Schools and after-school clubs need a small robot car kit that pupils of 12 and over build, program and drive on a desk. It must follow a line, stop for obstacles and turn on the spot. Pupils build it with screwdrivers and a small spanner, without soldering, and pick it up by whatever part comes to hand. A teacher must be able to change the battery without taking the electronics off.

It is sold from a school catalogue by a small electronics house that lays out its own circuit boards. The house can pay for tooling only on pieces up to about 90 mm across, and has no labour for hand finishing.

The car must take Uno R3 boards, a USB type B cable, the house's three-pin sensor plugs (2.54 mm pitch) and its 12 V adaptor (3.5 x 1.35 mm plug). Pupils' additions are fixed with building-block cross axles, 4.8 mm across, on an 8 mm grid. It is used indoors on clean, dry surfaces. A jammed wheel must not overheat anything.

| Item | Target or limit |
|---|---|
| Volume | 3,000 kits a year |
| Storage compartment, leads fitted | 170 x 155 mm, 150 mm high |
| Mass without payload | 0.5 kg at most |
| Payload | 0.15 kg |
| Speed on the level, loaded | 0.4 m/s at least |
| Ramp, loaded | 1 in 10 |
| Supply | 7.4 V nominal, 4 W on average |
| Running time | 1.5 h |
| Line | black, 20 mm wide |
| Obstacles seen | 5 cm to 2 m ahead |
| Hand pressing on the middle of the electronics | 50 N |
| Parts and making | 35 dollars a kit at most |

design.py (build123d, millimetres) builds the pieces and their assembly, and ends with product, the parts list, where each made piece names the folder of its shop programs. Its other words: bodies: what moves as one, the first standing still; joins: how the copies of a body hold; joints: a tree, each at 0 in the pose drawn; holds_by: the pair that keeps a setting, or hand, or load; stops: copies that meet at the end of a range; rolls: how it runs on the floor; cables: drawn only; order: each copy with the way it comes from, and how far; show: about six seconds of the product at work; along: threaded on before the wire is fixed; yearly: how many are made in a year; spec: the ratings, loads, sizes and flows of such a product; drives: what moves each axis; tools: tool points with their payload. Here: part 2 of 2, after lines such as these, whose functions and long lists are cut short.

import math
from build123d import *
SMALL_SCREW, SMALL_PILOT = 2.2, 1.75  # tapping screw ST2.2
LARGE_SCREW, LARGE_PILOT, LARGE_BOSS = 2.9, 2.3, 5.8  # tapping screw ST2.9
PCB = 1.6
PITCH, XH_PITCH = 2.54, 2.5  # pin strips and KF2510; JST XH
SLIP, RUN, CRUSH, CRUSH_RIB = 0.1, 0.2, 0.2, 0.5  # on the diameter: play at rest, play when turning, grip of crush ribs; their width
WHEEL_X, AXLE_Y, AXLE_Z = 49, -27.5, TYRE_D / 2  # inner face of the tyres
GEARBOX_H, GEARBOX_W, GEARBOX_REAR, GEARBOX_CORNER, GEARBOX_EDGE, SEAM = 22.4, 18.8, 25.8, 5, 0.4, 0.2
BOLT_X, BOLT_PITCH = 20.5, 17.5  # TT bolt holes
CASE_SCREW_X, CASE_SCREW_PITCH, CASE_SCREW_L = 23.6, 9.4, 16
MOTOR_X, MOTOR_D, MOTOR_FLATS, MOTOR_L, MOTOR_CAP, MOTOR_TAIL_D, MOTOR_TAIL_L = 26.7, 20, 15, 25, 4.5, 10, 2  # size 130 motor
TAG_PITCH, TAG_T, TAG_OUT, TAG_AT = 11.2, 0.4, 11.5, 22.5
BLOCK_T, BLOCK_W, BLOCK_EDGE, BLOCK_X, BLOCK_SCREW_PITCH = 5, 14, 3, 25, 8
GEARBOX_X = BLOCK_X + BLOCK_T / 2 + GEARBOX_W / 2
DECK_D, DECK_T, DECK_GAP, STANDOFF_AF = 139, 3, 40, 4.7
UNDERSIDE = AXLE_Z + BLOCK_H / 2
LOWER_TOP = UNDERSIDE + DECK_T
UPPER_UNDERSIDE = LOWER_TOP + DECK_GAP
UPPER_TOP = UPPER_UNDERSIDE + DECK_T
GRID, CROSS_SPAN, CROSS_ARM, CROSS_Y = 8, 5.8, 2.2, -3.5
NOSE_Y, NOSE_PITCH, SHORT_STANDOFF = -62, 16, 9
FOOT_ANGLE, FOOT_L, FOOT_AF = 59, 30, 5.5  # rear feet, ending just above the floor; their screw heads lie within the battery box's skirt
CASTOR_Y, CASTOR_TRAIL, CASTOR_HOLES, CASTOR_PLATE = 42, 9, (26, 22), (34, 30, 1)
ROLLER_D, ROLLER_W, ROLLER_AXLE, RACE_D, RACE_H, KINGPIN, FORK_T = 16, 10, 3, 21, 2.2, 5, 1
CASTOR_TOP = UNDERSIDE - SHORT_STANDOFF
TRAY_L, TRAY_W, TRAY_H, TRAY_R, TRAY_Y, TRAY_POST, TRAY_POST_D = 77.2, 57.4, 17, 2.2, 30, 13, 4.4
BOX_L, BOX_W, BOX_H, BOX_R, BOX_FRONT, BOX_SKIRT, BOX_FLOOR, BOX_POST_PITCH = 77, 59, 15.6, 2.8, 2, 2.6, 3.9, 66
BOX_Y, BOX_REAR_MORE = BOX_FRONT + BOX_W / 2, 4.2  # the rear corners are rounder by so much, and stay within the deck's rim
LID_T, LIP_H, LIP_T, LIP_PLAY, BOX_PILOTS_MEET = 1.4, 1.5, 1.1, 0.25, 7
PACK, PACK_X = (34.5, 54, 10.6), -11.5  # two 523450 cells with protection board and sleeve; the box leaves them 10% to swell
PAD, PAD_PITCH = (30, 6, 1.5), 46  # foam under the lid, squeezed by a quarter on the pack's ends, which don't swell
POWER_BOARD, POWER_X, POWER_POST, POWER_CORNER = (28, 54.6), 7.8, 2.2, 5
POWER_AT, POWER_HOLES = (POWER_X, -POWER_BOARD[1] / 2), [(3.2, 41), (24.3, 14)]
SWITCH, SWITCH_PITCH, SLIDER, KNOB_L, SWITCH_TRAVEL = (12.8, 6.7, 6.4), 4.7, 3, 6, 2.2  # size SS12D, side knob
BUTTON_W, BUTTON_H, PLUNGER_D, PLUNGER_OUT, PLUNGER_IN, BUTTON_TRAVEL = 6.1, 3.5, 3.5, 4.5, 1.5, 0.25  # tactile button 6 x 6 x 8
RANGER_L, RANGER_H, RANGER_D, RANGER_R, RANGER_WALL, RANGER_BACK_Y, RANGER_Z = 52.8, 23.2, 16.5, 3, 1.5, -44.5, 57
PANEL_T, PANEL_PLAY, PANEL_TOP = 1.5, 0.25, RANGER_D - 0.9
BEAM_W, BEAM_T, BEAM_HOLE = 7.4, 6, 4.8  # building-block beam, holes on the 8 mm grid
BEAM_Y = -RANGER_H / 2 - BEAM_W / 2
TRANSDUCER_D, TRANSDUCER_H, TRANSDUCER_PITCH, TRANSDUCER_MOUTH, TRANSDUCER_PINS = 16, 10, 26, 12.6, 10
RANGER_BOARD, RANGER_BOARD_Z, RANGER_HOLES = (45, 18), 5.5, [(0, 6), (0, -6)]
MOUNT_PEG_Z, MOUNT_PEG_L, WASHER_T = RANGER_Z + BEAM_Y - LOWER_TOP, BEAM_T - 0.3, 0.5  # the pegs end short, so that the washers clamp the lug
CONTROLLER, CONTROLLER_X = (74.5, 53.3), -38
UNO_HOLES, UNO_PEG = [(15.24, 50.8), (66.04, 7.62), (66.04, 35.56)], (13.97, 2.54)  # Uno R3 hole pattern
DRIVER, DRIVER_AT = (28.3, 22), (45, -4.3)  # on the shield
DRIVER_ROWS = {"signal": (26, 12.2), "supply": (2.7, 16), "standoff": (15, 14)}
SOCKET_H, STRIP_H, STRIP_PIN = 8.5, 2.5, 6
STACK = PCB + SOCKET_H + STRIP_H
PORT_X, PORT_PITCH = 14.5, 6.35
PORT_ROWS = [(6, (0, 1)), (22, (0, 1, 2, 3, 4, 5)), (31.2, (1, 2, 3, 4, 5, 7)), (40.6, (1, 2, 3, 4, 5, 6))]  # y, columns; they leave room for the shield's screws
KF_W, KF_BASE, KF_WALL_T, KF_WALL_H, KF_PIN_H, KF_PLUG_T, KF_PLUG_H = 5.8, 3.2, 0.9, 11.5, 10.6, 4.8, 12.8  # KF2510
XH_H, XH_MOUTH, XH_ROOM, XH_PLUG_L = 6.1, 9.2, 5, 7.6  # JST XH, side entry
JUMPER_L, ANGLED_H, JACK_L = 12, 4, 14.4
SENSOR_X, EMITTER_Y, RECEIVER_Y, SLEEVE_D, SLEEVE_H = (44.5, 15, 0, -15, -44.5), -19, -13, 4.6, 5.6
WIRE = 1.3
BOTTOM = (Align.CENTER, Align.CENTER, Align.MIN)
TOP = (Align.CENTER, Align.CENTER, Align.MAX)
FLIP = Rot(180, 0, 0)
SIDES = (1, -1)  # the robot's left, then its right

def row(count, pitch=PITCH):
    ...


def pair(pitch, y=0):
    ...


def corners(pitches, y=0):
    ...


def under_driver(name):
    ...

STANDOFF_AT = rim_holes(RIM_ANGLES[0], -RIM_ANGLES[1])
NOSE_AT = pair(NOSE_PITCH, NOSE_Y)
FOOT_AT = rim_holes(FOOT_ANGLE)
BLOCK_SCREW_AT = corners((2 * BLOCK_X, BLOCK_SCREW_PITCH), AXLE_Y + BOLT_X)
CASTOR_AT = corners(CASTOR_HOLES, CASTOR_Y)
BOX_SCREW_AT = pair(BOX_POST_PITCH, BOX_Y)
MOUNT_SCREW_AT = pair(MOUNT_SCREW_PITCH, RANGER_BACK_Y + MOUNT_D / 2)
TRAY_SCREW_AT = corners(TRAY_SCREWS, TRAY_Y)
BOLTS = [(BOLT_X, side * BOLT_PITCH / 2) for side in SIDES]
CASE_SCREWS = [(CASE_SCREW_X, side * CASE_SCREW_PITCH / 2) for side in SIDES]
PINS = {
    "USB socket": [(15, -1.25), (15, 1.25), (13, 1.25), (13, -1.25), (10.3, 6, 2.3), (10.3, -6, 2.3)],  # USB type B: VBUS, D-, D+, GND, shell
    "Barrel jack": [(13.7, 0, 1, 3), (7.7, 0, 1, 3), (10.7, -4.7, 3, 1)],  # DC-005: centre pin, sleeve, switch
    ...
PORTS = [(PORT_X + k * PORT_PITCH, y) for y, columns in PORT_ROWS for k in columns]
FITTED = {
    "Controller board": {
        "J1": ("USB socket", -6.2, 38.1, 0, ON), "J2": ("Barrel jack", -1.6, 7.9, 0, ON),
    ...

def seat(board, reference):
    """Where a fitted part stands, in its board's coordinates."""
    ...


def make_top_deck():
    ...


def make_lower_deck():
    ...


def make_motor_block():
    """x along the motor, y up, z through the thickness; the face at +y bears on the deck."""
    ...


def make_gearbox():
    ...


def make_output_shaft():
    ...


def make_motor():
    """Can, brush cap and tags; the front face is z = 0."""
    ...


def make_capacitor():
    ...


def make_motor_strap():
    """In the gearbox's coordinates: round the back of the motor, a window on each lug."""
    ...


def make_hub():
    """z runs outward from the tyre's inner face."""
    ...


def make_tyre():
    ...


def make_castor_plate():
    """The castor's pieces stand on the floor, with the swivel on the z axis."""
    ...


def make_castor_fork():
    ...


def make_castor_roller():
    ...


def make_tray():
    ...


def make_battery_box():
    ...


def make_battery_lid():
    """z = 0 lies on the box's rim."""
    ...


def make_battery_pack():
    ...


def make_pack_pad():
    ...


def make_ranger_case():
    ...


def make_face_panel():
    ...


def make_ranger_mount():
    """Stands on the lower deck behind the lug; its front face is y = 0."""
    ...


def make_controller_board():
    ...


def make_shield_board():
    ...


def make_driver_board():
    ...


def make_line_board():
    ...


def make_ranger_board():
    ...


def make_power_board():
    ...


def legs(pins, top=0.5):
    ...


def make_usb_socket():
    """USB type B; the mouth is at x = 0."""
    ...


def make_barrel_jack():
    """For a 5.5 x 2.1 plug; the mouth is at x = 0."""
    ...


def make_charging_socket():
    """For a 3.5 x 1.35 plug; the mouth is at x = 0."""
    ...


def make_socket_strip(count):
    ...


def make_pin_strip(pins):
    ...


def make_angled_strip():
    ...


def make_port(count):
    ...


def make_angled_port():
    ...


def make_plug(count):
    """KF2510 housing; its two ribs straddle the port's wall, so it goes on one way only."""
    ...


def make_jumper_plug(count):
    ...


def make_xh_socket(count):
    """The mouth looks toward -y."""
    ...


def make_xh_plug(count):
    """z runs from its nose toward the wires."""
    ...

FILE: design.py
def make_reset_button():
    with BuildPart() as button:
        Box(BUTTON_W, BUTTON_W, BUTTON_H, align=BOTTOM)
        with Locations((0, 0, BUTTON_H)):
            Cylinder((PLUNGER_D + SLIP) / 2, PLUNGER_IN, align=TOP, mode=Mode.SUBTRACT)
            with Locations(corners((4.2, 4.2))):
                Cylinder(0.5, 0.5, align=BOTTOM)
        with Locations((0, 0, BUTTON_H - PLUNGER_IN)):
            Cylinder(PLUNGER_D / 2 + 0.5, 0.5 + BUTTON_TRAVEL, align=BOTTOM, mode=Mode.SUBTRACT)
        add(legs(PINS["Reset button"], 2))
    return button.part


def make_reset_plunger():
    with BuildPart() as plunger:
        Cone(PLUNGER_D / 2, PLUNGER_D / 2 - 0.15, PLUNGER_OUT + PLUNGER_IN - BUTTON_TRAVEL, align=BOTTOM)
        Cylinder(PLUNGER_D / 2 + 0.4, 0.5, align=BOTTOM)
    return plunger.part


def make_switch_case():
    with BuildPart() as case:
        Box(*SWITCH, align=BOTTOM)
        with Locations((0, 0, SWITCH[2] / 2)):
            Box(2 * SLIDER + SWITCH_TRAVEL, SLIDER + SLIP, SLIDER + SLIP, mode=Mode.SUBTRACT)
            Box(SLIDER + SWITCH_TRAVEL + 0.2, SWITCH[1], SLIDER + 0.1, align=(Align.CENTER, Align.MIN, Align.CENTER), mode=Mode.SUBTRACT)
        add(legs(PINS["Switch case"]))
    return case.part


def make_switch_slider():
    with BuildPart() as slider:
        Box(2 * SLIDER, SLIDER, SLIDER)
        Box(SLIDER, SWITCH[1] / 2 + KNOB_L, SLIDER, align=(Align.CENTER, Align.MIN, Align.CENTER))
    return slider.part


def make_line_optic():
    """A 3 mm LED or phototransistor, sunk in a black sleeve."""
    with BuildPart() as optic:
        Cylinder(SLEEVE_D / 2, SLEEVE_H, align=BOTTOM)
        fillet(optic.edges().group_by(Axis.Z)[-1], 0.5)
        with Locations((0, 0, SLEEVE_H)):
            Cylinder(1.6, 1.8, align=TOP, mode=Mode.SUBTRACT)
        with Locations((0, 0, SLEEVE_H - 1.8)):
            Sphere(1.5)
        add(legs(row(2)))
    return optic.part


def make_transducer():
    with BuildPart() as can:
        Cylinder(TRANSDUCER_D / 2, TRANSDUCER_H, align=BOTTOM)
        fillet(can.edges().group_by(Axis.Z)[-1], 0.6)
        Cylinder(TRANSDUCER_D / 2 - 0.8, 2, align=BOTTOM, mode=Mode.SUBTRACT)
        with Locations((0, 0, TRANSDUCER_H)):
            Cylinder(TRANSDUCER_MOUTH / 2, 5, align=TOP, mode=Mode.SUBTRACT)
        with Locations((0, 0, TRANSDUCER_H - 5)):
            Cone(1, 3.5, 2.5, align=BOTTOM)
        add(legs(PINS["Transducer"], 2.5))
    return can.part


def make_transducer_mesh():
    with BuildPart() as mesh:
        with BuildSketch():
            Circle(TRANSDUCER_MOUTH / 2)
            with Locations([p for p in GridLocations(1, 1, 12, 12) if p.position.length < TRANSDUCER_MOUTH / 2 - 0.6]):
                Rectangle(0.5, 0.5, mode=Mode.SUBTRACT)
        extrude(amount=-0.3)
    return mesh.part


# ---------------------------------------------------------------- standard parts
def make_screw(d, length, head_d, head_h, point=0):
    """Pan head with a cross recess: ISO 7045, or with a point a tapping screw."""
    with BuildPart() as screw:
        with BuildSketch(Plane.XZ):
            with BuildLine():
                tip = (0.1 * d, point) if point else (0.38 * d, 0.12 * d)
                Polyline((0.28 * head_d, head_h), (0, head_h), (0, -length), (tip[0], -length), (d / 2, tip[1] - length), (d / 2, 0), (head_d / 2, 0), (head_d / 2, 0.42 * head_h))
                TangentArc((head_d / 2, 0.42 * head_h), (0.28 * head_d, head_h), tangent=(0, 1))
            make_face()
        revolve(axis=Axis.Z)
        for plane in (Plane.XZ, Plane.YZ):
            with BuildSketch(plane):
                Polygon((-0.1 * head_d, 0.3 * head_h), (0.1 * head_d, 0.3 * head_h), (0.27 * head_d, head_h), (-0.27 * head_d, head_h), align=None)
            extrude(amount=0.06 * head_d, both=True, mode=Mode.SUBTRACT)
    return screw.part


def make_m3_screw(length):
    return make_screw(3, length, 5.6, 2.4)


def make_small_screw(length):
    return make_screw(SMALL_SCREW, length, 4.2, 1.8, 0.8 * SMALL_SCREW)


def make_large_screw(length):
    return make_screw(LARGE_SCREW, length, 5.5, 2.4, 0.8 * LARGE_SCREW)


def make_hexagon(across_flats, length, bore):
    with BuildPart() as hexagon:
        with BuildSketch():
            RegularPolygon(across_flats / 2, 6, major_radius=False)
            Circle(bore / 2, mode=Mode.SUBTRACT)
        extrude(amount=length)
    return hexagon.part


def make_lock_nut():
    with BuildPart() as nut:
        add(make_hexagon(5.5, 2.4, 3))
        with Locations((0, 0, 2.4)):
            Cone(5.2 / 2, 4.4 / 2, 1.6, align=BOTTOM)
        Hole(3 / 2)
    return nut.part


def make_washer():
    with BuildPart() as washer:
        Cylinder(6 / 2, WASHER_T, align=BOTTOM)
        Hole(2.7 / 2)
    return washer.part


def make_shield_spacer():
    with BuildPart() as spacer:
        Cylinder(4 / 2, SOCKET_H + STRIP_H, align=BOTTOM)
        Hole(2.4 / 2)
    return spacer.part


def make_long_standoff(across_flats=STANDOFF_AF, length=DECK_GAP):
    with BuildPart() as standoff:
        with BuildSketch():
            RegularPolygon(across_flats / 2, 6, major_radius=False)
        extrude(amount=length)
        with Locations((0, 0, 0), (0, 0, length)):
            Cylinder(3 / 2, 2 * 8, mode=Mode.SUBTRACT)  # M3, 8 deep
    return standoff.part


# ---------------------------------------------------------------- places
GEARBOXES = [Location(Plane((side * GEARBOX_X, AXLE_Y, AXLE_Z), x_dir=(0, 1, 0), z_dir=(side, 0, 0))) for side in SIDES]
MOTORS = [g * Location(Plane((MOTOR_X, 0, 0), x_dir=(0, 1, 0), z_dir=(-1, 0, 0))) for g in GEARBOXES]
WHEELS = [g * Pos(0, 0, WHEEL_X - GEARBOX_X) for g in GEARBOXES]
BLOCKS = [Location(Plane((side * BLOCK_X, AXLE_Y + BOLT_X, AXLE_Z), x_dir=(0, 1, 0), z_dir=(1, 0, 0))) for side in SIDES]
RANGER = Pos(0, RANGER_BACK_Y, RANGER_Z) * Rot(90, 0, 0)
LUG_FIXINGS = [RANGER * Pos(x, y, BEAM_T) for x, y in pair(2 * GRID, BEAM_Y)]
BOX = Pos(0, BOX_Y, LOWER_TOP)
CONTROLLER_AT = Pos(CONTROLLER_X, TRAY_Y - CONTROLLER[1] / 2, UPPER_TOP + TRAY_POST)
BOARDS = {"Controller board": CONTROLLER_AT, "Shield board": CONTROLLER_AT * Pos(0, 0, STACK), "Driver board": CONTROLLER_AT * Pos(*DRIVER_AT, 2 * STACK),
          "Line board": Pos(0, NOSE_Y, UNDERSIDE - SHORT_STANDOFF - PCB), "Ranger board": RANGER * Pos(0, 0, RANGER_BOARD_Z),
          "Power board": BOX * Pos(*POWER_AT, BOX_FLOOR + POWER_POST)}


def place(board, reference):
    return BOARDS[board] * seat(board, reference)


def of_kind(kind):
    return [(board, reference) for board in FITTED for reference in FITTED[board] if FITTED[board][reference][0] == kind]


def copies(kind, shape):
    return [place(*spot) * shape for spot in of_kind(kind)]


def copy_name(board, reference):
    kind = FITTED[board][reference][0]
    return f"{kind}-{of_kind(kind).index((board, reference)) + 1}"


def port_at(y_row, column):
    return f"J{12 + PORTS.index((PORT_X + column * PORT_PITCH, PORT_ROWS[y_row][0]))}"


ENABLE_PORT, ECHO_PORT, LAMP_PORT = port_at(0, 0), port_at(2, 3), port_at(2, 5)
UPRIGHT = Pos(0, 0, KF_BASE)
IN_XH = Pos(0, XH_ROOM - XH_MOUTH, XH_H / 2) * Rot(90, 0, 0)
ON_ANGLED = Pos(0, PITCH / 2 + 0.5, ANGLED_H) * Rot(-90, 0, 0)
# Each plug: board, connector, and its place on that connector.
PLUGGED = {
    "Plug 7-1": ("Shield board", "J7", UPRIGHT), "Plug 7-2": ("Line board", "J1", Pos(PITCH / 2, 0) * ON_ANGLED),
    "Plug 3-1": ("Shield board", ECHO_PORT, UPRIGHT), "Plug 3-2": ("Shield board", LAMP_PORT, UPRIGHT),
    "Plug 3-3": ("Ranger board", "J1", UPRIGHT), "Plug 3-4": ("Ranger board", "J2", UPRIGHT),
    "Plug 2-1": ("Shield board", "J8", UPRIGHT),
    "Jumper plug 1-1": ("Shield board", ENABLE_PORT, Pos(PITCH, 0) * UPRIGHT * Rot(0, 0, 90)), "Jumper plug 1-2": ("Line board", "J1", Pos(-3.5 * PITCH, 0) * ON_ANGLED),
    "Jumper plug 4-1": ("Shield board", "J9", Pos(0, 0, STRIP_H)),
    "XH plug 2-1": ("Driver board", "J3", IN_XH), "XH plug 2-2": ("Driver board", "J4", IN_XH),
    "XH plug 3-1": ("Power board", "J1", IN_XH), "XH plug 6-1": ("Power board", "J2", IN_XH),
}
PLUGS = {name: place(board, reference) * offset for name, (board, reference, offset) in PLUGGED.items()}


def plugs(kind, shape):
    return [spot * shape for name, spot in PLUGS.items() if name.rpartition("-")[0] == kind]


def from_above(spots, z, shape):
    return [Pos(x, y, z) * shape for x, y in spots]


def from_below(spots, z, shape):
    return [Pos(x, y, z) * FLIP * shape for x, y in spots]


def screwed(board, spots, shape):
    return [BOARDS[board] * Pos(x, y, PCB) * shape for x, y in spots]


# ---------------------------------------------------------------- leads
RED, BLACK, YELLOW, WHITE, GREEN, TEAL, BLUE, ORANGE, VIOLET = (f"#{c} plastic" for c in "d8232a 161616 f5cf1d f0f0f0 14683f 128a86 1c3a9c f58a1f 7a55b5".split())
SIDEWAYS, ENDWAYS, STACKED = (WIRE, 0, 0), (0, WIRE, 0), (0, 0, WIRE)
IN_SLOT, IN_WINDOW = UPPER_TOP - DECK_T / 2, LOWER_TOP - DECK_T / 2


def crimp(plug, length, pitch=PITCH, shift=0):
    """A lead's end in its plug: the middle of the wires, the step from wire to wire, the way out."""
    frame = Plane(PLUGS[plug])
    return frame.from_local_coords((shift, 0, length - 2)), frame.x_dir * pitch, frame.z_dir


def motor_tags(k):
    frame = Plane(MOTORS[k])
    return frame.from_local_coords((0, TAG_OUT, -TAG_AT)), Vector(0, 0, TAG_PITCH), frame.y_dir


def lead(colours, start, way, end):
    """Wires side by side. way: rows of the middle's place and the step from wire to wire."""
    rows = [start[:2], *((Vector(point), Vector(step)) for point, step in way), end[:2]]
    wires = []
    for k, colour in enumerate(colours):
        points = [point + step * (k - (len(colours) - 1) / 2) for point, step in rows]
        inner = [((b - a).normalized() + (c - b).normalized()).normalized() for a, b, c in zip(points, points[1:], points[2:])]
        wires.append({"d": WIRE, "finish": colour, "through": [["frame", [round(v, 2) for v in p], [round(v, 3) for v in t]] for p, t in zip(points, [start[2], *inner, -end[2]])]})
    return wires


def wires():
    line = lead([RED, BLACK, YELLOW, WHITE, GREEN, TEAL, BLUE], crimp("Plug 7-1", KF_PLUG_H), [
        ((-30.5, 26.5, 123.5), (0, -2.2, 0)), ((-24, 24, 126.5), (-0.3, -1.5, 0)), ((-14, 20.5, 126.3), (-0.2, -1.1, -0.7)), ((-4, 12, 123.5), (0.1, -0.1, -1.3)),
        ((1.5, 2, 119.5), (0.6, 0.6, -1)), ((3.6, -3.5, 111), (0.8, 1, -0.1)), ((4, -4.5, 101), (0.8, 1, 0)), ((1.5, -4, 90), (0.9, 0.9, 0)),
        ((-3.5, -2.7, IN_SLOT), (0.9, 0.9, 0)), ((-7, -6, 57), ENDWAYS), ((-8, -11, IN_WINDOW + 3), (-WIRE, 0, 0)), ((-9, -20, 27), (-WIRE, 0, 0)),
        ((-14, -35, 26), (-1.3, -0.5, 0)), ((-24.5, -46.5, 26.7), (-2.2, -0.3, 0))], crimp("Plug 7-2", KF_PLUG_H, -PITCH))
    enable = lead([RED], crimp("Jumper plug 1-1", JUMPER_L), [(point, SIDEWAYS) for point in (
        (-21, 5.2, 122.3), (-15, 1, 118.5), (-8.3, -3, 107.7), (-3.8, -6, 96), (-4.6, -5.5, 86), (-8.5, -2.5, IN_SLOT), (-12, -7, 57), (-14, -12, IN_WINDOW + 3),
        (-14.5, -20, 28.5), (-19, -37, 28.5), (-32.5, -47.5, 28.5))], crimp("Jumper plug 1-2", JUMPER_L))
    echo = lead([BLACK, RED, YELLOW], crimp("Plug 3-1", KF_PLUG_H), [
        ((0, 33, 125.5), (0, -1.2, -0.6)), ((9, 28.5, 128), (-0.3, -0.6, -1.1)), ((18, 21, 127), (-0.5, -0.3, -1.2)), ((25, 10, 124), (-0.5, 0, -1.2)), ((28, -3, 118.5), (-1.2, 0, -0.5)),
        ((27.5, -5.5, 110.5), (-1, 0, 0.8)), ((19, -2, 106.5), (0, 0, WIRE)), ((10.5, -8.5, 105.5), STACKED), ((18.5, -16.5, 104.8), STACKED), ((28.5, -10, 102.5), STACKED),
        ((22, -4.5, 97), (0, 0.5, 1.2)), ((10, -5.5, 92), (0, 1.1, 0.7)), ((2.5, -5, 84), ENDWAYS), ((0.6, -4.2, IN_SLOT), ENDWAYS), ((-1, -11, 63), (0.9, 0.7, 0.5)), ((-3.5, -24, 57.5), (1.8, 0, 0))],
        crimp("Plug 3-3", KF_PLUG_H))
    lamp = lead([BLACK, RED, YELLOW], crimp("Plug 3-2", KF_PLUG_H), [
        ((11.5, 32, 124), (0, -1.5, -0.3)), ((17.5, 23, 124.5), (-0.9, -0.9, 0)), ((21.5, 9, 122), (-WIRE, 0, 0)), ((24, -4, 119.5), (-WIRE, 0, 0)), ((25, -11.5, 112), (-WIRE, 0, 0)),
        ((24, -9, 104), (-0.9, 0, -0.9)), ((16, -2.5, 101), (0, 0, -WIRE)), ((7.5, -9.5, 100.8), (0, 0, -WIRE)), ((17, -17, 100), (0, 0, -1.6)), ((29, -10, 96), (0, 0, -WIRE)),
        ((21, -4.5, 91), (0, -0.5, -1.2)), ((9, -7, 86), (0, -1.2, -0.5)), ((2.3, -4.2, IN_SLOT), (0, -WIRE, 0)), ((3, -12, 63), (0.9, -0.7, -0.5)), ((4, -24, 57.5), (1.8, 0, 0))],
        crimp("Plug 3-4", KF_PLUG_H))
    right = lead([BLACK, RED], crimp("XH plug 2-1", XH_PLUG_L, -XH_PITCH), [
        ((12.5, -12.8, 109), (1.6, 0, 0)), ((14, -10, 101), SIDEWAYS), ((11, -9.5, 92), (1, 0.8, 0)), ((5.5, -6.5, 82), ENDWAYS), ((3.8, -4.3, IN_SLOT), ENDWAYS), ((2, -3, 55), ENDWAYS),
        ((0, -3, IN_WINDOW + 2), ENDWAYS), ((-6, 3, 26), (0, 1, 0.9)), ((-16, 16, 20.5), (0, 0, 5))], motor_tags(1))
    left = lead([BLACK, RED], crimp("XH plug 2-2", XH_PLUG_L, -XH_PITCH), [
        ((20, -12.8, 109), (1.6, 0, 0)), ((19, -9, 101), SIDEWAYS), ((17.5, -8.5, 91), (1, 0.8, 0)), ((9, -6, 82.5), ENDWAYS), ((5.3, -4.3, IN_SLOT), ENDWAYS), ((5.5, -3, 55), ENDWAYS),
        ((6, -3, IN_WINDOW + 2), ENDWAYS), ((9, 3, 26), (0, 1, 0.9)), ((16, 16, 20.5), (0, 0, 5))], motor_tags(0))
    supply = lead([RED, BLACK], crimp("Plug 2-1", KF_PLUG_H), [
        ((30.5, 21.5, 123.3), (-1.5, 0, 0)), ((30, 9, 121.5), (-WIRE, 0, 0)), ((30.5, -3, 119), (-WIRE, 0, 0)), ((28, -9.5, 110), (-WIRE, 0, 0)), ((23.5, -11.5, 100), (-WIRE, 0, 0)),
        ((23, -9.5, 89), (-1, 0.8, 0)), ((14, -7, 83), ENDWAYS), ((6.8, -3.6, IN_SLOT), ENDWAYS), ((10.5, -8, 62), (0.9, 0.9, 0)), ((17.5, -11, 51), (1.6, 0, 0)), ((20.3, -5, 45.8), (XH_PITCH, 0, 0))],
        crimp("XH plug 6-1", XH_PLUG_L, XH_PITCH, -2 * XH_PITCH))
    gauge = lead([ORANGE, VIOLET, TEAL, BLUE], crimp("Jumper plug 4-1", JUMPER_L), [
        ((19, 20.5, 121.8), (1.9, 0, 0)), ((14.5, 10, 120.5), SIDEWAYS), ((13.5, -1, 120), SIDEWAYS), ((16, -11, 117.5), (1.2, 0.5, 0)), ((19, -15, 111), (1.2, 0.3, 0)), ((18.5, -13.5, 103), SIDEWAYS),
        ((15.5, -13, 93), SIDEWAYS), ((15, -11.5, 84), (1.1, 0.7, 0)), ((10.5, -4.5, 80.5), (0.3, 1.3, 0)), ((8.3, -2, IN_SLOT - 1), ENDWAYS), ((16, -8, 62), (0.9, 0.9, 0)), ((24.5, -11, 51), (1.8, 0, 0)),
        ((27.8, -5, 45.8), (XH_PITCH, 0, 0))], crimp("XH plug 6-1", XH_PLUG_L, XH_PITCH, XH_PITCH))
    pack_side = (BOX * Pos(PACK_X + PACK[0] / 2, -22.5, BOX_FLOOR + 7)).position, Vector(0, -WIRE, 0), Vector(1, 0, 0)
    pack = lead([RED, WHITE, BLACK], pack_side, [], crimp("XH plug 3-1", XH_PLUG_L, XH_PITCH))
    return line + enable + echo + lamp + right + left + supply + gauge + pack


# ---------------------------------------------------------------- order of assembly
UP, DOWN, AHEAD, BEHIND = [0, 0, 1], [0, 0, -1], [0, -1, 0], [0, 1, 0]


def numbered(name, *numbers):
    return [f"{name}-{n}" for n in numbers]


def put(names, way, travel):
    return {"put": [names] if isinstance(names, str) else names, "from": way, "travel": travel}


def board_group(board, top=UP):
    steps = [{"put": [f"{board}-1"]}]
    for reference, (kind, _, _, _, under) in FITTED[board].items():
        name = copy_name(board, reference)
        unit = {"Switch case": ["Switch slider-1"], "Reset button": ["Reset plunger-1"], "Transducer": [name.replace("Transducer", "Transducer mesh")]}.get(kind, [])
        steps.append(put([name, *unit], [-v for v in top] if under else top, 18))
    if board == "Shield board":  # the driver's standoff
        steps += [put("Driver standoff-1", UP, 15), put("Driver screw-2", DOWN, 15)]
    return {"group": board.lower(), "steps": steps}


def drive_groups(n, side, hand):
    out, inward, twice = [side, 0, 0], [-side, 0, 0], (2 * n - 1, 2 * n)
    return [
        {"group": f"{hand} gear motor", "steps": [
            {"put": [f"Gearbox-{n}", f"Output shaft-{n}", f"Motor-{n}", f"Motor strap-{n}", *numbered("Gearbox screw", *twice)]}, put(f"Suppression capacitor-{n}", inward, 10),
            put(f"Motor block-{n}", inward, 15), put(numbered("Motor bolt", *twice), out, 35), put(numbered("Lock nut", *twice), inward, 12)]},
        {"group": f"{hand} wheel", "steps": [{"put": [f"Hub-{n}"]}, put(f"Tyre-{n}", out, 15)]}]


def plug_in(name):
    return put(name, [round(v) for v in Plane(PLUGS[name]).z_dir], 9)


def order():
    return [
        *(board_group(board, AHEAD if board == "Ranger board" else UP) for board in FITTED),
        *(group for drive in DRIVES for group in drive_groups(*drive)),
        {"group": "lid", "steps": [{"put": ["Battery lid-1"]}, put(numbered("Pack pad", 1, 2), DOWN, 10)]},
        {"group": "battery", "steps": [
            {"put": ["Battery box-1"]}, put("@power board", UP, 20), put(numbered("Board screw", 3, 4), UP, 20), put("Battery pack-1", UP, 20),
            {"put": ["XH plug 3-1"], "path": [[0, -6, 0], [0, 0, 15]]}, put("@lid", UP, 10), put(numbered("Housing screw", 9, 10), UP, 15)]},
        {"group": "ranger", "steps": [
            {"put": ["Ranger case-1"]}, put("@ranger board", AHEAD, 25), put(numbered("Board screw", 1, 2), AHEAD, 20), put("Face panel-1", AHEAD, 10), put("Ranger mount-1", BEHIND, 12),
            put(numbered("Washer", 1, 2), AHEAD, 15), put(numbered("Lug screw", 1, 2), AHEAD, 20)]},
        {"group": "top", "steps": [
            {"put": ["Top deck-1"]}, put("Tray-1", UP, 10), put(numbered("Housing screw", 1, 2, 3, 4), DOWN, 15)]},
        {"put": ["Lower deck-1"]},
        put("@left gear motor", DOWN, 30), put("@right gear motor", DOWN, 30), put(numbered("Deck screw", 9, 10, 11, 12), UP, 15),
        put(numbered("Castor standoff", 1, 2, 3, 4), DOWN, 15), put(numbered("Castor screw", 1, 2, 3, 4), UP, 15),
        put(["Castor plate-1", "Castor fork-1", "Castor roller-1"], DOWN, 30), put(numbered("Castor screw", 5, 6, 7, 8), DOWN, 25),
        put(numbered("Rear foot", 1, 2), DOWN, 35), put(numbered("Deck screw", 13, 14), UP, 15),
        put(numbered("Nose standoff", 1, 2), DOWN, 15), put(numbered("Nose screw", 1, 2), UP, 15), put("@line board", DOWN, 20), put(numbered("Nose screw", 3, 4), DOWN, 15),
        plug_in("Plug 7-2"), plug_in("Jumper plug 1-2"),
        put("@ranger", UP, 20), put(numbered("Housing screw", 7, 8), DOWN, 25), plug_in("Plug 3-3"), plug_in("Plug 3-4"),
        put(numbered("Long standoff", 1, 2, 3, 4), UP, 15), put(numbered("Deck screw", 5, 6, 7, 8), DOWN, 15),
        # The leads are fed through the slot, plug by plug, as the top deck goes on
        put("@top", UP, 20), put(numbered("Deck screw", 1, 2, 3, 4), UP, 15), put("@controller board", UP, 20), put(numbered("Shield spacer", 1, 2, 3), UP, 15),
        put("@shield board", UP, 20), put(numbered("Shield screw", 1, 2, 3), UP, 25), put("@driver board", UP, 20), put("Driver screw-1", UP, 15),
        *(plug_in(name) for name, (board, _, _) in PLUGGED.items() if board in ("Shield board", "Driver board")),
        # The battery box goes in from behind, between the decks, and comes out the same way: one plug, and two screws from below.
        {"put": ["@battery"], "path": [[0, 0, 4], [0, 75, 0]]}, put(numbered("Housing screw", 5, 6), DOWN, 25), plug_in("XH plug 6-1"),
        put("@left wheel", [1, 0, 0], 15), put("@right wheel", [-1, 0, 0], 15)]


# ---------------------------------------------------------------- the drive of one side
DRIVES = [(1, 1, "left"), (2, -1, "right")]  # copy, side, name


def drive_joins(n):
    return [[f"Hub-{n}", f"Output shaft-{n}", "press"],  # only its crush ribs are tight, and the flats drive
            [f"Tyre-{n}", f"Hub-{n}", "press"],  # stretched over the rim's ridge
            [f"Suppression capacitor-{n}", f"Motor-{n}", "solder"]]


def made(name, material, finish, **more):
    return {name: {"folder": name.lower().replace(" ", "_"), "material": material, "finish": finish, **more}}


def bought(name, sold_as, finish, material, grams, **more):
    return {name: {"bought": sold_as, "finish": finish, "material": material, "grams": grams, **more}}


def tapped(*spans):
    return [{"male": False, "d": 3, "pitch": 0.5, "from": [0, 0, a], "to": [0, 0, b]} for a, b in spans]


if __name__ == "__main__":
    m3x6, m3x8, m3x30 = (make_m3_screw(length) for length in (6, 8, 30))
    board_screw, case_screw, housing_screw = make_small_screw(6.5), make_small_screw(CASE_SCREW_L), make_large_screw(9.5)
    short_standoff, optic, transducer = make_hexagon(STANDOFF_AF, SHORT_STANDOFF, 3), make_line_optic(), make_transducer()
    socket_8, socket_6 = make_socket_strip(8), make_socket_strip(6)

    def at(spots, shape, offset=Location()):
        return [spot * offset * shape for spot in spots]

    assembly = Compound(children=[
        Pos(0, 0, UNDERSIDE) * make_lower_deck(),  # Lower deck-1
        Pos(0, 0, UPPER_UNDERSIDE) * make_top_deck(),  # Top deck-1
        *from_above(STANDOFF_AT, LOWER_TOP, make_long_standoff()),  # Long standoff
        *from_above(STANDOFF_AT, UPPER_TOP, m3x8),  # Deck screw
        *from_below(STANDOFF_AT, UNDERSIDE, m3x8),  # Deck screw
        *from_above(BLOCK_SCREW_AT, LOWER_TOP, m3x8),  # Deck screw
        *from_above(FOOT_AT, LOWER_TOP, m3x8),  # Deck screw
        *from_below(FOOT_AT, UNDERSIDE, make_long_standoff(FOOT_AF, FOOT_L)),  # Rear foot
        *at(BLOCKS, make_motor_block()),  # Motor block
        *at(GEARBOXES, make_gearbox()),  # Gearbox
        *at(GEARBOXES, make_output_shaft()),  # Output shaft
        *at(MOTORS, make_motor()),  # Motor
        *at(MOTORS, make_capacitor(), Pos(0, TAG_OUT - 1, -TAG_AT)),  # Suppression capacitor
        *at(GEARBOXES, make_motor_strap()),  # Motor strap
        *at([g * Pos(x, y, GEARBOX_W / 2) for g in GEARBOXES for x, y in CASE_SCREWS], case_screw),  # Gearbox screw
        *at([g * Pos(x, y, GEARBOX_W / 2) for g in GEARBOXES for x, y in BOLTS], m3x30),  # Motor bolt
        *at([g * Pos(x, y, -GEARBOX_W / 2 - BLOCK_T) for g in GEARBOXES for x, y in BOLTS], make_lock_nut(), FLIP),  # Lock nut
        *at(WHEELS, make_hub()),  # Hub
        *at(WHEELS, make_tyre()),  # Tyre
        Pos(0, CASTOR_Y) * make_castor_plate(),  # Castor plate-1
        Pos(0, CASTOR_Y) * make_castor_fork(),  # Castor fork-1
        Pos(0, CASTOR_Y + CASTOR_TRAIL, ROLLER_D / 2) * Rot(0, 90, 0) * make_castor_roller(),  # Castor roller-1
        *from_below(CASTOR_AT, UNDERSIDE, short_standoff),  # Castor standoff
        *from_above(CASTOR_AT, LOWER_TOP, m3x6),  # Castor screw
        *from_below(CASTOR_AT, CASTOR_TOP - CASTOR_PLATE[2], m3x6),  # Castor screw
        *from_below(NOSE_AT, UNDERSIDE, short_standoff),  # Nose standoff
        *from_above(NOSE_AT, LOWER_TOP, m3x6),  # Nose screw
        *from_below(NOSE_AT, UNDERSIDE - SHORT_STANDOFF - PCB, m3x6),  # Nose screw
        BOX * make_battery_box(),  # Battery box-1
        BOX * Pos(0, 0, BOX_H) * make_battery_lid(),  # Battery lid-1
        BOX * Pos(PACK_X, 0, BOX_FLOOR) * make_battery_pack(),  # Battery pack-1
        *[BOX * Pos(PACK_X, side * PAD_PITCH / 2, BOX_H) * make_pack_pad() for side in SIDES],  # Pack pad
        Pos(0, TRAY_Y, UPPER_TOP) * make_tray(),  # Tray-1
        RANGER * make_ranger_case(),  # Ranger case-1
        RANGER * Pos(0, 0, PANEL_TOP - PANEL_T) * make_face_panel(),  # Face panel-1
        Pos(0, RANGER_BACK_Y, LOWER_TOP) * make_ranger_mount(),  # Ranger mount-1
        *at(LUG_FIXINGS, make_washer()),  # Washer
        *at(LUG_FIXINGS, board_screw, Pos(0, 0, WASHER_T)),  # Lug screw
        *from_below(TRAY_SCREW_AT, UPPER_UNDERSIDE, housing_screw),  # Housing screw
        *from_below([*BOX_SCREW_AT, *MOUNT_SCREW_AT], UNDERSIDE, housing_screw),  # Housing screw
        *from_above(BOX_SCREW_AT, LOWER_TOP + BOX_H + LID_T, housing_screw),  # Housing screw
        *screwed("Controller board", UNO_HOLES, make_shield_spacer()),  # Shield spacer
        *screwed("Shield board", UNO_HOLES, make_small_screw(19)),  # Shield screw
        *screwed("Shield board", [under_driver("standoff")], make_hexagon(STANDOFF_AF, SOCKET_H + STRIP_H, 3)),  # Driver standoff
        *at([BOARDS["Driver board"] * Pos(*DRIVER_ROWS["standoff"], PCB), BOARDS["Shield board"] * Pos(*under_driver("standoff"), 0) * FLIP], m3x6),  # Driver screw
        *screwed("Ranger board", RANGER_HOLES, board_screw),  # Board screw
        *screwed("Power board", POWER_HOLES, board_screw),  # Board screw
        BOARDS["Controller board"] * make_controller_board(),  # Controller board-1
        BOARDS["Shield board"] * make_shield_board(),  # Shield board-1
        BOARDS["Driver board"] * make_driver_board(),  # Driver board-1
        BOARDS["Line board"] * make_line_board(),  # Line board-1
        BOARDS["Ranger board"] * make_ranger_board(),  # Ranger board-1
        BOARDS["Power board"] * make_power_board(),  # Power board-1
        *copies("USB socket", make_usb_socket()),  # USB socket
        *copies("Barrel jack", make_barrel_jack()),  # Barrel jack
        *copies("Charging socket", make_charging_socket()),  # Charging socket
        *copies("Power socket", socket_8),  # Power socket
        *copies("Analog socket", socket_6),  # Analog socket
        *copies("Digital socket 8", socket_8),  # Digital socket 8
        *copies("Digital socket 10", make_socket_strip(10)),  # Digital socket 10
        *copies("Driver socket 6", socket_6),  # Driver socket 6
        *copies("Driver socket 2", make_socket_strip(2)),  # Driver socket 2
        *copies("Pin strip 2", make_pin_strip(row(2))),  # Pin strip 2
        *copies("Pin strip 4", make_pin_strip(row(4))),  # Pin strip 4
        *copies("Pin strip 6", make_pin_strip(row(6))),  # Pin strip 6
        *copies("Pin strip 8", make_pin_strip(row(8))),  # Pin strip 8
        *copies("Pin strip 10", make_pin_strip(row(10))),  # Pin strip 10
        *copies("Double header", make_pin_strip(PINS["Double header"])),  # Double header
        *copies("Port 2", make_port(2)),  # Port 2
        *copies("Port 3", make_port(3)),  # Port 3
        *copies("Port 7", make_port(7)),  # Port 7
        *copies("Angled strip", make_angled_strip()),  # Angled strip
        *copies("Angled port", make_angled_port()),  # Angled port
        *copies("XH socket 2", make_xh_socket(2)),  # XH socket 2
        *copies("XH socket 3", make_xh_socket(3)),  # XH socket 3
        *copies("XH socket 6", make_xh_socket(6)),  # XH socket 6
        *copies("Reset button", make_reset_button()),  # Reset button
        place("Shield board", "SW1") * Pos(0, 0, BUTTON_H - PLUNGER_IN + BUTTON_TRAVEL) * make_reset_plunger(),  # Reset plunger-1
        *copies("Switch case", make_switch_case()),  # Switch case
        place("Power board", "SW1") * Pos(SWITCH_TRAVEL / 2, 0, SWITCH[2] / 2) * make_switch_slider(),  # Switch slider-1
        *copies("Emitter", optic),  # Emitter
        *copies("Receiver", optic),  # Receiver
        *copies("Transducer", transducer),  # Transducer
        *at([place(*spot) for spot in of_kind("Transducer")], make_transducer_mesh(), Pos(0, 0, TRANSDUCER_H - 0.4)),  # Transducer mesh
        *plugs("Plug 7", make_plug(7)),  # Plug 7
        *plugs("Plug 3", make_plug(3)),  # Plug 3
        *plugs("Plug 2", make_plug(2)),  # Plug 2
        *plugs("Jumper plug 1", make_jumper_plug(1)),  # Jumper plug 1
        *plugs("Jumper plug 4", make_jumper_plug(4)),  # Jumper plug 4
        *plugs("XH plug 2", make_xh_plug(2)),  # XH plug 2
        *plugs("XH plug 3", make_xh_plug(3)),  # XH plug 3
        *plugs("XH plug 6", make_xh_plug(6)),  # XH plug 6
    ])

GLOSS_BLACK, CASE_YELLOW, CASE_BLUE, CREAM, DARK = "#0b0b0d plastic", "#f2dc2e plastic", "#45c6ee plastic", "#efe3c4 plastic", "#18181a plastic"
MOTOR_NAME = "TT gear motor 48:1, brushed DC 130, 3-6 V, 220 rpm, 0.08 N m and 1.5 A stalled"
SHORT_STANDOFF_NAME = "hex standoff M3 x 9, tapped through"
CASTOR_NAME = "swivel castor, 16 mm nylon roller, plate 34 x 30"
SWITCH_NAME = "slide switch SPDT, side knob, 30 V 3 A"
BUTTON_NAME = "tactile button 6 x 6 x 8"
TRANSDUCER_NAME = "ultrasonic transducer 40 kHz, 16 x 10, with a translucent base"

product = {
    "name": "Round two-deck robot car",
    "yearly": 3000,
    "pieces": {
        **made("Top deck", "acrylic", GLOSS_BLACK), **made("Lower deck", "acrylic", GLOSS_BLACK), **made("Face panel", "acrylic", GLOSS_BLACK),
        **made("Motor block", "aluminium 6061-T6", "aluminium"),
        **made("Hub", "ABS", "#f6f6f6 plastic"), **made("Tyre", "rubber NR", "black rubber"),
        **made("Tray", "ABS", CASE_YELLOW), **made("Battery box", "ABS", CASE_BLUE), **made("Battery lid", "ABS", CASE_BLUE),
        **made("Ranger case", "ABS", CASE_BLUE), **made("Ranger mount", "ABS", DARK),
        **made("Controller board", "FR4", "#a3201f plastic"), **made("Shield board", "FR4", "#1f4f7d plastic"), **made("Driver board", "FR4", "#1f4468 plastic"),
        **made("Line board", "FR4", "#111113 plastic"), **made("Ranger board", "FR4", "#111113 plastic"), **made("Power board", "FR4", "#1f4f7d plastic"),
        "Nose screw": {"bought": "ISO7045 M3x6"}, "Deck screw": {"bought": "ISO7045 M3x8"}, "Castor screw": {"bought": "ISO7045 M3x6"}, "Motor bolt": {"bought": "ISO7045 M3x30"},
        "Board screw": {"bought": "TAPPING 2.2x6.5"}, "Housing screw": {"bought": "TAPPING 2.9x9.5"},
        "Shield screw": {"bought": "TAPPING 2.2x19"}, "Driver screw": {"bought": "ISO7045 M3x6"},
        "Lug screw": {"bought": "TAPPING 2.2x6.5"}, "Washer": {"bought": "ISO7089 M2.5"}, "Lock nut": {"bought": "ISO10511 M3"},
        **bought("Long standoff", "hex standoff M3 x 40, female both ends", "brass", "brass C360", 5.5, threads=tapped((0, 8), (DECK_GAP, DECK_GAP - 8))),
        **bought("Rear foot", "hex standoff M3 x 30, nylon, female both ends", DARK, "PA6", 0.8, threads=tapped((0, 8), (FOOT_L, FOOT_L - 8))),
        **bought("Driver standoff", "hex standoff M3 x 11, tapped through", "brass", "brass C360", 1.1, threads=tapped((0, SOCKET_H + STRIP_H))),
        **bought("Shield spacer", "round spacer 4 x 2.4 x 11, nylon", WHITE, "PA6", 0.1),
        **{k: v for name in ("Nose standoff", "Castor standoff") for k, v in bought(name, SHORT_STANDOFF_NAME, "brass", "brass C360", 1, threads=tapped((0, SHORT_STANDOFF))).items()},
        # The gear motor comes whole, 30 g.
        **bought("Gearbox", MOTOR_NAME, "#f0c928 plastic", "ABS", 11), **bought("Output shaft", MOTOR_NAME, WHITE, "acetal (POM)", 1), **bought("Motor", MOTOR_NAME, "zinc steel", "steel DC01", 17),
        **bought("Motor strap", MOTOR_NAME, "clear", "PET", 0.3), **bought("Gearbox screw", MOTOR_NAME, "zinc steel", "cold-heading steel C10C", 0.35),
        **bought("Suppression capacitor", "ceramic capacitor 100 nF 50 V", "#c9772b plastic", "ceramic", 0.1),
        **bought("Castor plate", CASTOR_NAME, "zinc steel", "steel DC01", 9), **bought("Castor fork", CASTOR_NAME, "zinc steel", "steel DC01", 5),
        **bought("Castor roller", CASTOR_NAME, WHITE, "PA6", 2),
        **bought("Battery pack", "lithium battery pack 2S 7.4 V 1.0 Ah with protection, cell balancer and 10k thermistor", "#2b6fc2 plastic", "PVC", 42),
        **bought("Pack pad", "self-adhesive foam strip 30 x 6 x 1.5", "#2a2a2c plastic", "foam", 0.05),
        **bought("USB socket", "USB type B socket, angled", "nickel", "brass C260", 3.5), **bought("Barrel jack", "DC socket 5.5 x 2.1, angled, 3 A", DARK, "PBT-GF30", 1.6),
        **bought("Charging socket", "DC socket 3.5 x 1.35, angled, 1 A", DARK, "PBT-GF30", 0.6),
        **bought("Power socket", "socket connector 1 x 8, 2.54, green", "#4f9a45 plastic", "PBT-GF30", 0.7), **bought("Analog socket", "socket connector 1 x 6, 2.54, blue", "#1f55a8 plastic", "PBT-GF30", 0.5),
        **bought("Digital socket 8", "socket connector 1 x 8, 2.54, yellow", CASE_YELLOW, "PBT-GF30", 0.7), **bought("Digital socket 10", "socket connector 1 x 10, 2.54, yellow", CASE_YELLOW, "PBT-GF30", 0.9),
        **bought("Driver socket 6", "socket connector 1 x 6, 2.54, black", DARK, "PBT-GF30", 0.5), **bought("Driver socket 2", "socket connector 1 x 2, 2.54, black, 3 A", DARK, "PBT-GF30", 0.2),
        **{k: v for n in (2, 4, 6, 8, 10) for k, v in bought(f"Pin strip {n}", f"connector header 1 x {n}, 2.54, 3 A", DARK, "PBT-GF30", n * 0.06).items()},
        **bought("Double header", "connector header 2 x 3, 2.54, yellow", CASE_YELLOW, "PBT-GF30", 0.4), **bought("Angled strip", "connector header 1 x 8, 2.54, angled", DARK, "PBT-GF30", 0.6),
        **{k: v for n in (2, 3, 7) for k, v in bought(f"Port {n}", f"KF2510 connector header, {n} pins, upright, 3 A", CREAM, "PA6", n * 0.12).items()},
        **{k: v for n in (2, 3, 7) for k, v in bought(f"Plug {n}", f"KF2510 connector plug with crimp terminals, {n} ways, 3 A", "#eeeaee plastic", "PA6", n * 0.18).items()},
        **bought("Angled port", "KF2510 connector header, 4 pins, angled", CREAM, "PA6", 0.5),
        **{k: v for n in (1, 4) for k, v in bought(f"Jumper plug {n}", f"jumper connector plug with crimp terminals, 1 x {n}, 2.54", DARK, "PA6", n * 0.12).items()},
        **{k: v for n in (2, 3, 6) for k, v in bought(f"XH socket {n}", f"XH connector header, {n} pins, side entry, 3 A", "#f1edf0 plastic", "PA6", n * 0.15).items()},
        **{k: v for n in (2, 3, 6) for k, v in bought(f"XH plug {n}", f"XH connector plug with crimp terminals, {n} ways, 3 A", "#f1edf0 plastic", "PA6", n * 0.12).items()},
        **bought("Reset button", BUTTON_NAME, DARK, "PA6", 0.25), **bought("Reset plunger", BUTTON_NAME, DARK, "PA6", 0.05),
        **bought("Switch case", SWITCH_NAME, "nickel", "steel DC01", 1.3), **bought("Switch slider", SWITCH_NAME, DARK, "PA6", 0.2),
        **bought("Emitter", "infrared LED 3 mm, 20 mA, in a black sleeve", DARK, "PA6", 0.2), **bought("Receiver", "phototransistor 3 mm, in a black sleeve", DARK, "PA6", 0.2),
        **bought("Transducer", TRANSDUCER_NAME, "aluminium", "aluminium 5052-H32", 1.8),
        **bought("Transducer mesh", TRANSDUCER_NAME, "#2638e6 plastic", "PA6", 0.05),
    },
    "bodies": {"frame": [], **{f"{hand} wheel": [f"Output shaft-{n}", f"Hub-{n}", f"Tyre-{n}"] for n, _, hand in DRIVES}, "castor fork": ["Castor fork-1"], "castor roller": ["Castor roller-1"],
               "switch slider": ["Switch slider-1"], "reset plunger": ["Reset plunger-1"]},
    "joins": [
        *drive_joins(1), *drive_joins(2),
        ["Face panel-1", "Ranger case-1", "snap"], *([pad, "Battery lid-1", "glue"] for pad in numbered("Pack pad", 1, 2)),
        *([copy_name(board, reference), f"{board}-1", "solder"] for board in FITTED for reference in FITTED[board]),
        # Headers and plugs grip by their sprung contacts, and pull off by hand; screws hold the shield and the driver
        *([copy_name("Shield board", a), copy_name("Controller board", b), "press"] for a, b in (("J1", "J3"), ("J2", "J4"), ("J3", "J5"), ("J4", "J6"))),
        *([copy_name("Driver board", a), copy_name("Shield board", b), "press"] for a, b in (("J1", "J5"), ("J2", "J6"))),
        *([name, copy_name(board, reference), "press"] for name, (board, reference, _) in PLUGGED.items())],
    "joints": [
        *({"name": f"{hand} wheel", "type": "hinge", "on": "frame", "moves": f"{hand} wheel", "at": [side * GEARBOX_X, AXLE_Y, AXLE_Z], "axis": [1, 0, 0]} for _, side, hand in DRIVES),
        {"name": "castor swivel", "type": "hinge", "on": "frame", "moves": "castor fork", "at": [0, CASTOR_Y, CASTOR_TOP - RACE_H], "axis": UP},
        {"name": "castor roller", "type": "hinge", "on": "castor fork", "moves": "castor roller", "at": [0, CASTOR_Y + CASTOR_TRAIL, ROLLER_D / 2], "axis": [1, 0, 0]},
        {"name": "power switch", "type": "slide", "on": "frame", "moves": "switch slider", "at": list(place("Power board", "SW1").position), "axis": [-1, 0, 0], "range": [0, SWITCH_TRAVEL],
         "holds_by": ["Switch slider-1", "Switch case-1"]},  # by the detent inside the switch
        {"name": "reset", "type": "slide", "on": "frame", "moves": "reset plunger", "at": list(place("Shield board", "SW1").position), "axis": DOWN, "range": [0, BUTTON_TRAVEL],
         "holds_by": "hand"}],  # the dome inside the button pushes it back up
    "stops": [*({"joint": "power switch", "at": end, "between": ["Switch slider-1", "Switch case-1"]} for end in (0, SWITCH_TRAVEL)),
              *({"joint": "reset", "at": end, "between": ["Reset plunger-1", "Reset button-1"]} for end in (0, BUTTON_TRAVEL))],
    # The program limits the duty, so that the motors see 6 V on average from the 7.4 V pack: 220 rpm at the wheel, 0.46 m/s.
    "drives": [{"joint": f"{hand} wheel", "by": [f"Gearbox-{n}", f"Output shaft-{n}"], "rated": 0.025, "peak": 0.08, "speed": 1320} for n, _, hand in DRIVES],
    "tools": [{"on": "Top deck-1", "at": [0, CROSS_Y - GRID, UPPER_TOP], "payload_kg": 0.15}],
    "rolls": {"along": AHEAD, "wheels": [["left wheel", "Tyre-1"], ["right wheel", "Tyre-2"], ["castor roller", "Castor roller-1"]]},
    # Rails
    #   7.4 V, 3 A peak: battery pack -> power board (fuse, switch) -> supply pair -> shield -> driver, and the controller's VIN.
    #   12 V, 0.5 A: a plug-in adaptor (10 to 15 V) -> charging socket -> the power board's two-cell charger (0.5 A, 8.4 V) -> pack, whose thermistor it reads by the white wire.
    #   5 V, 0.3 A: the controller's regulator -> shield -> line board, ranger board.
    # Loads
    #   Left and right motor, 0.2 A running, 1.5 A stalled: the driver's two bridges (D5, D6 and D9, D10), a red and black pair each.
    #     A resettable fuse in each pair holds 0.6 A, the rated torque's current, and cuts off a jammed motor within seconds.
    #   Line sensors: D2, D3, D4, D7, D8 by the seven-wire lead; their emitters' enable is D13, by the single red wire.
    #   Ranger: trigger and echo on D12, colour LEDs on D11, a three-wire lead each.
    #   Battery gauge: pack voltage A0, adaptor voltage A1, charging A2, by the four coloured wires. The driver reports faults on A3.
    #   Stop: the slide switch opens the pack's lead to driver and controller. USB and the barrel jack feed only the logic.
    "cables": wires(),
    "order": order(),
    "show": [{"light": True, "seconds": 0.5}, {"move": {"roll": 250}, "seconds": 2}, {"move": {"roll": 210, "castor swivel": 180}, "seconds": 0.8},
             {"move": {"roll": -40}, "seconds": 2}, {"move": {"roll": 0, "castor swivel": 360}, "seconds": 0.8}],
    "spec": {"grams": 457, "size": [DECK_D, 154.5, None], "volts": 7.4, "watts": 4, "run_hours": 1.5},
}
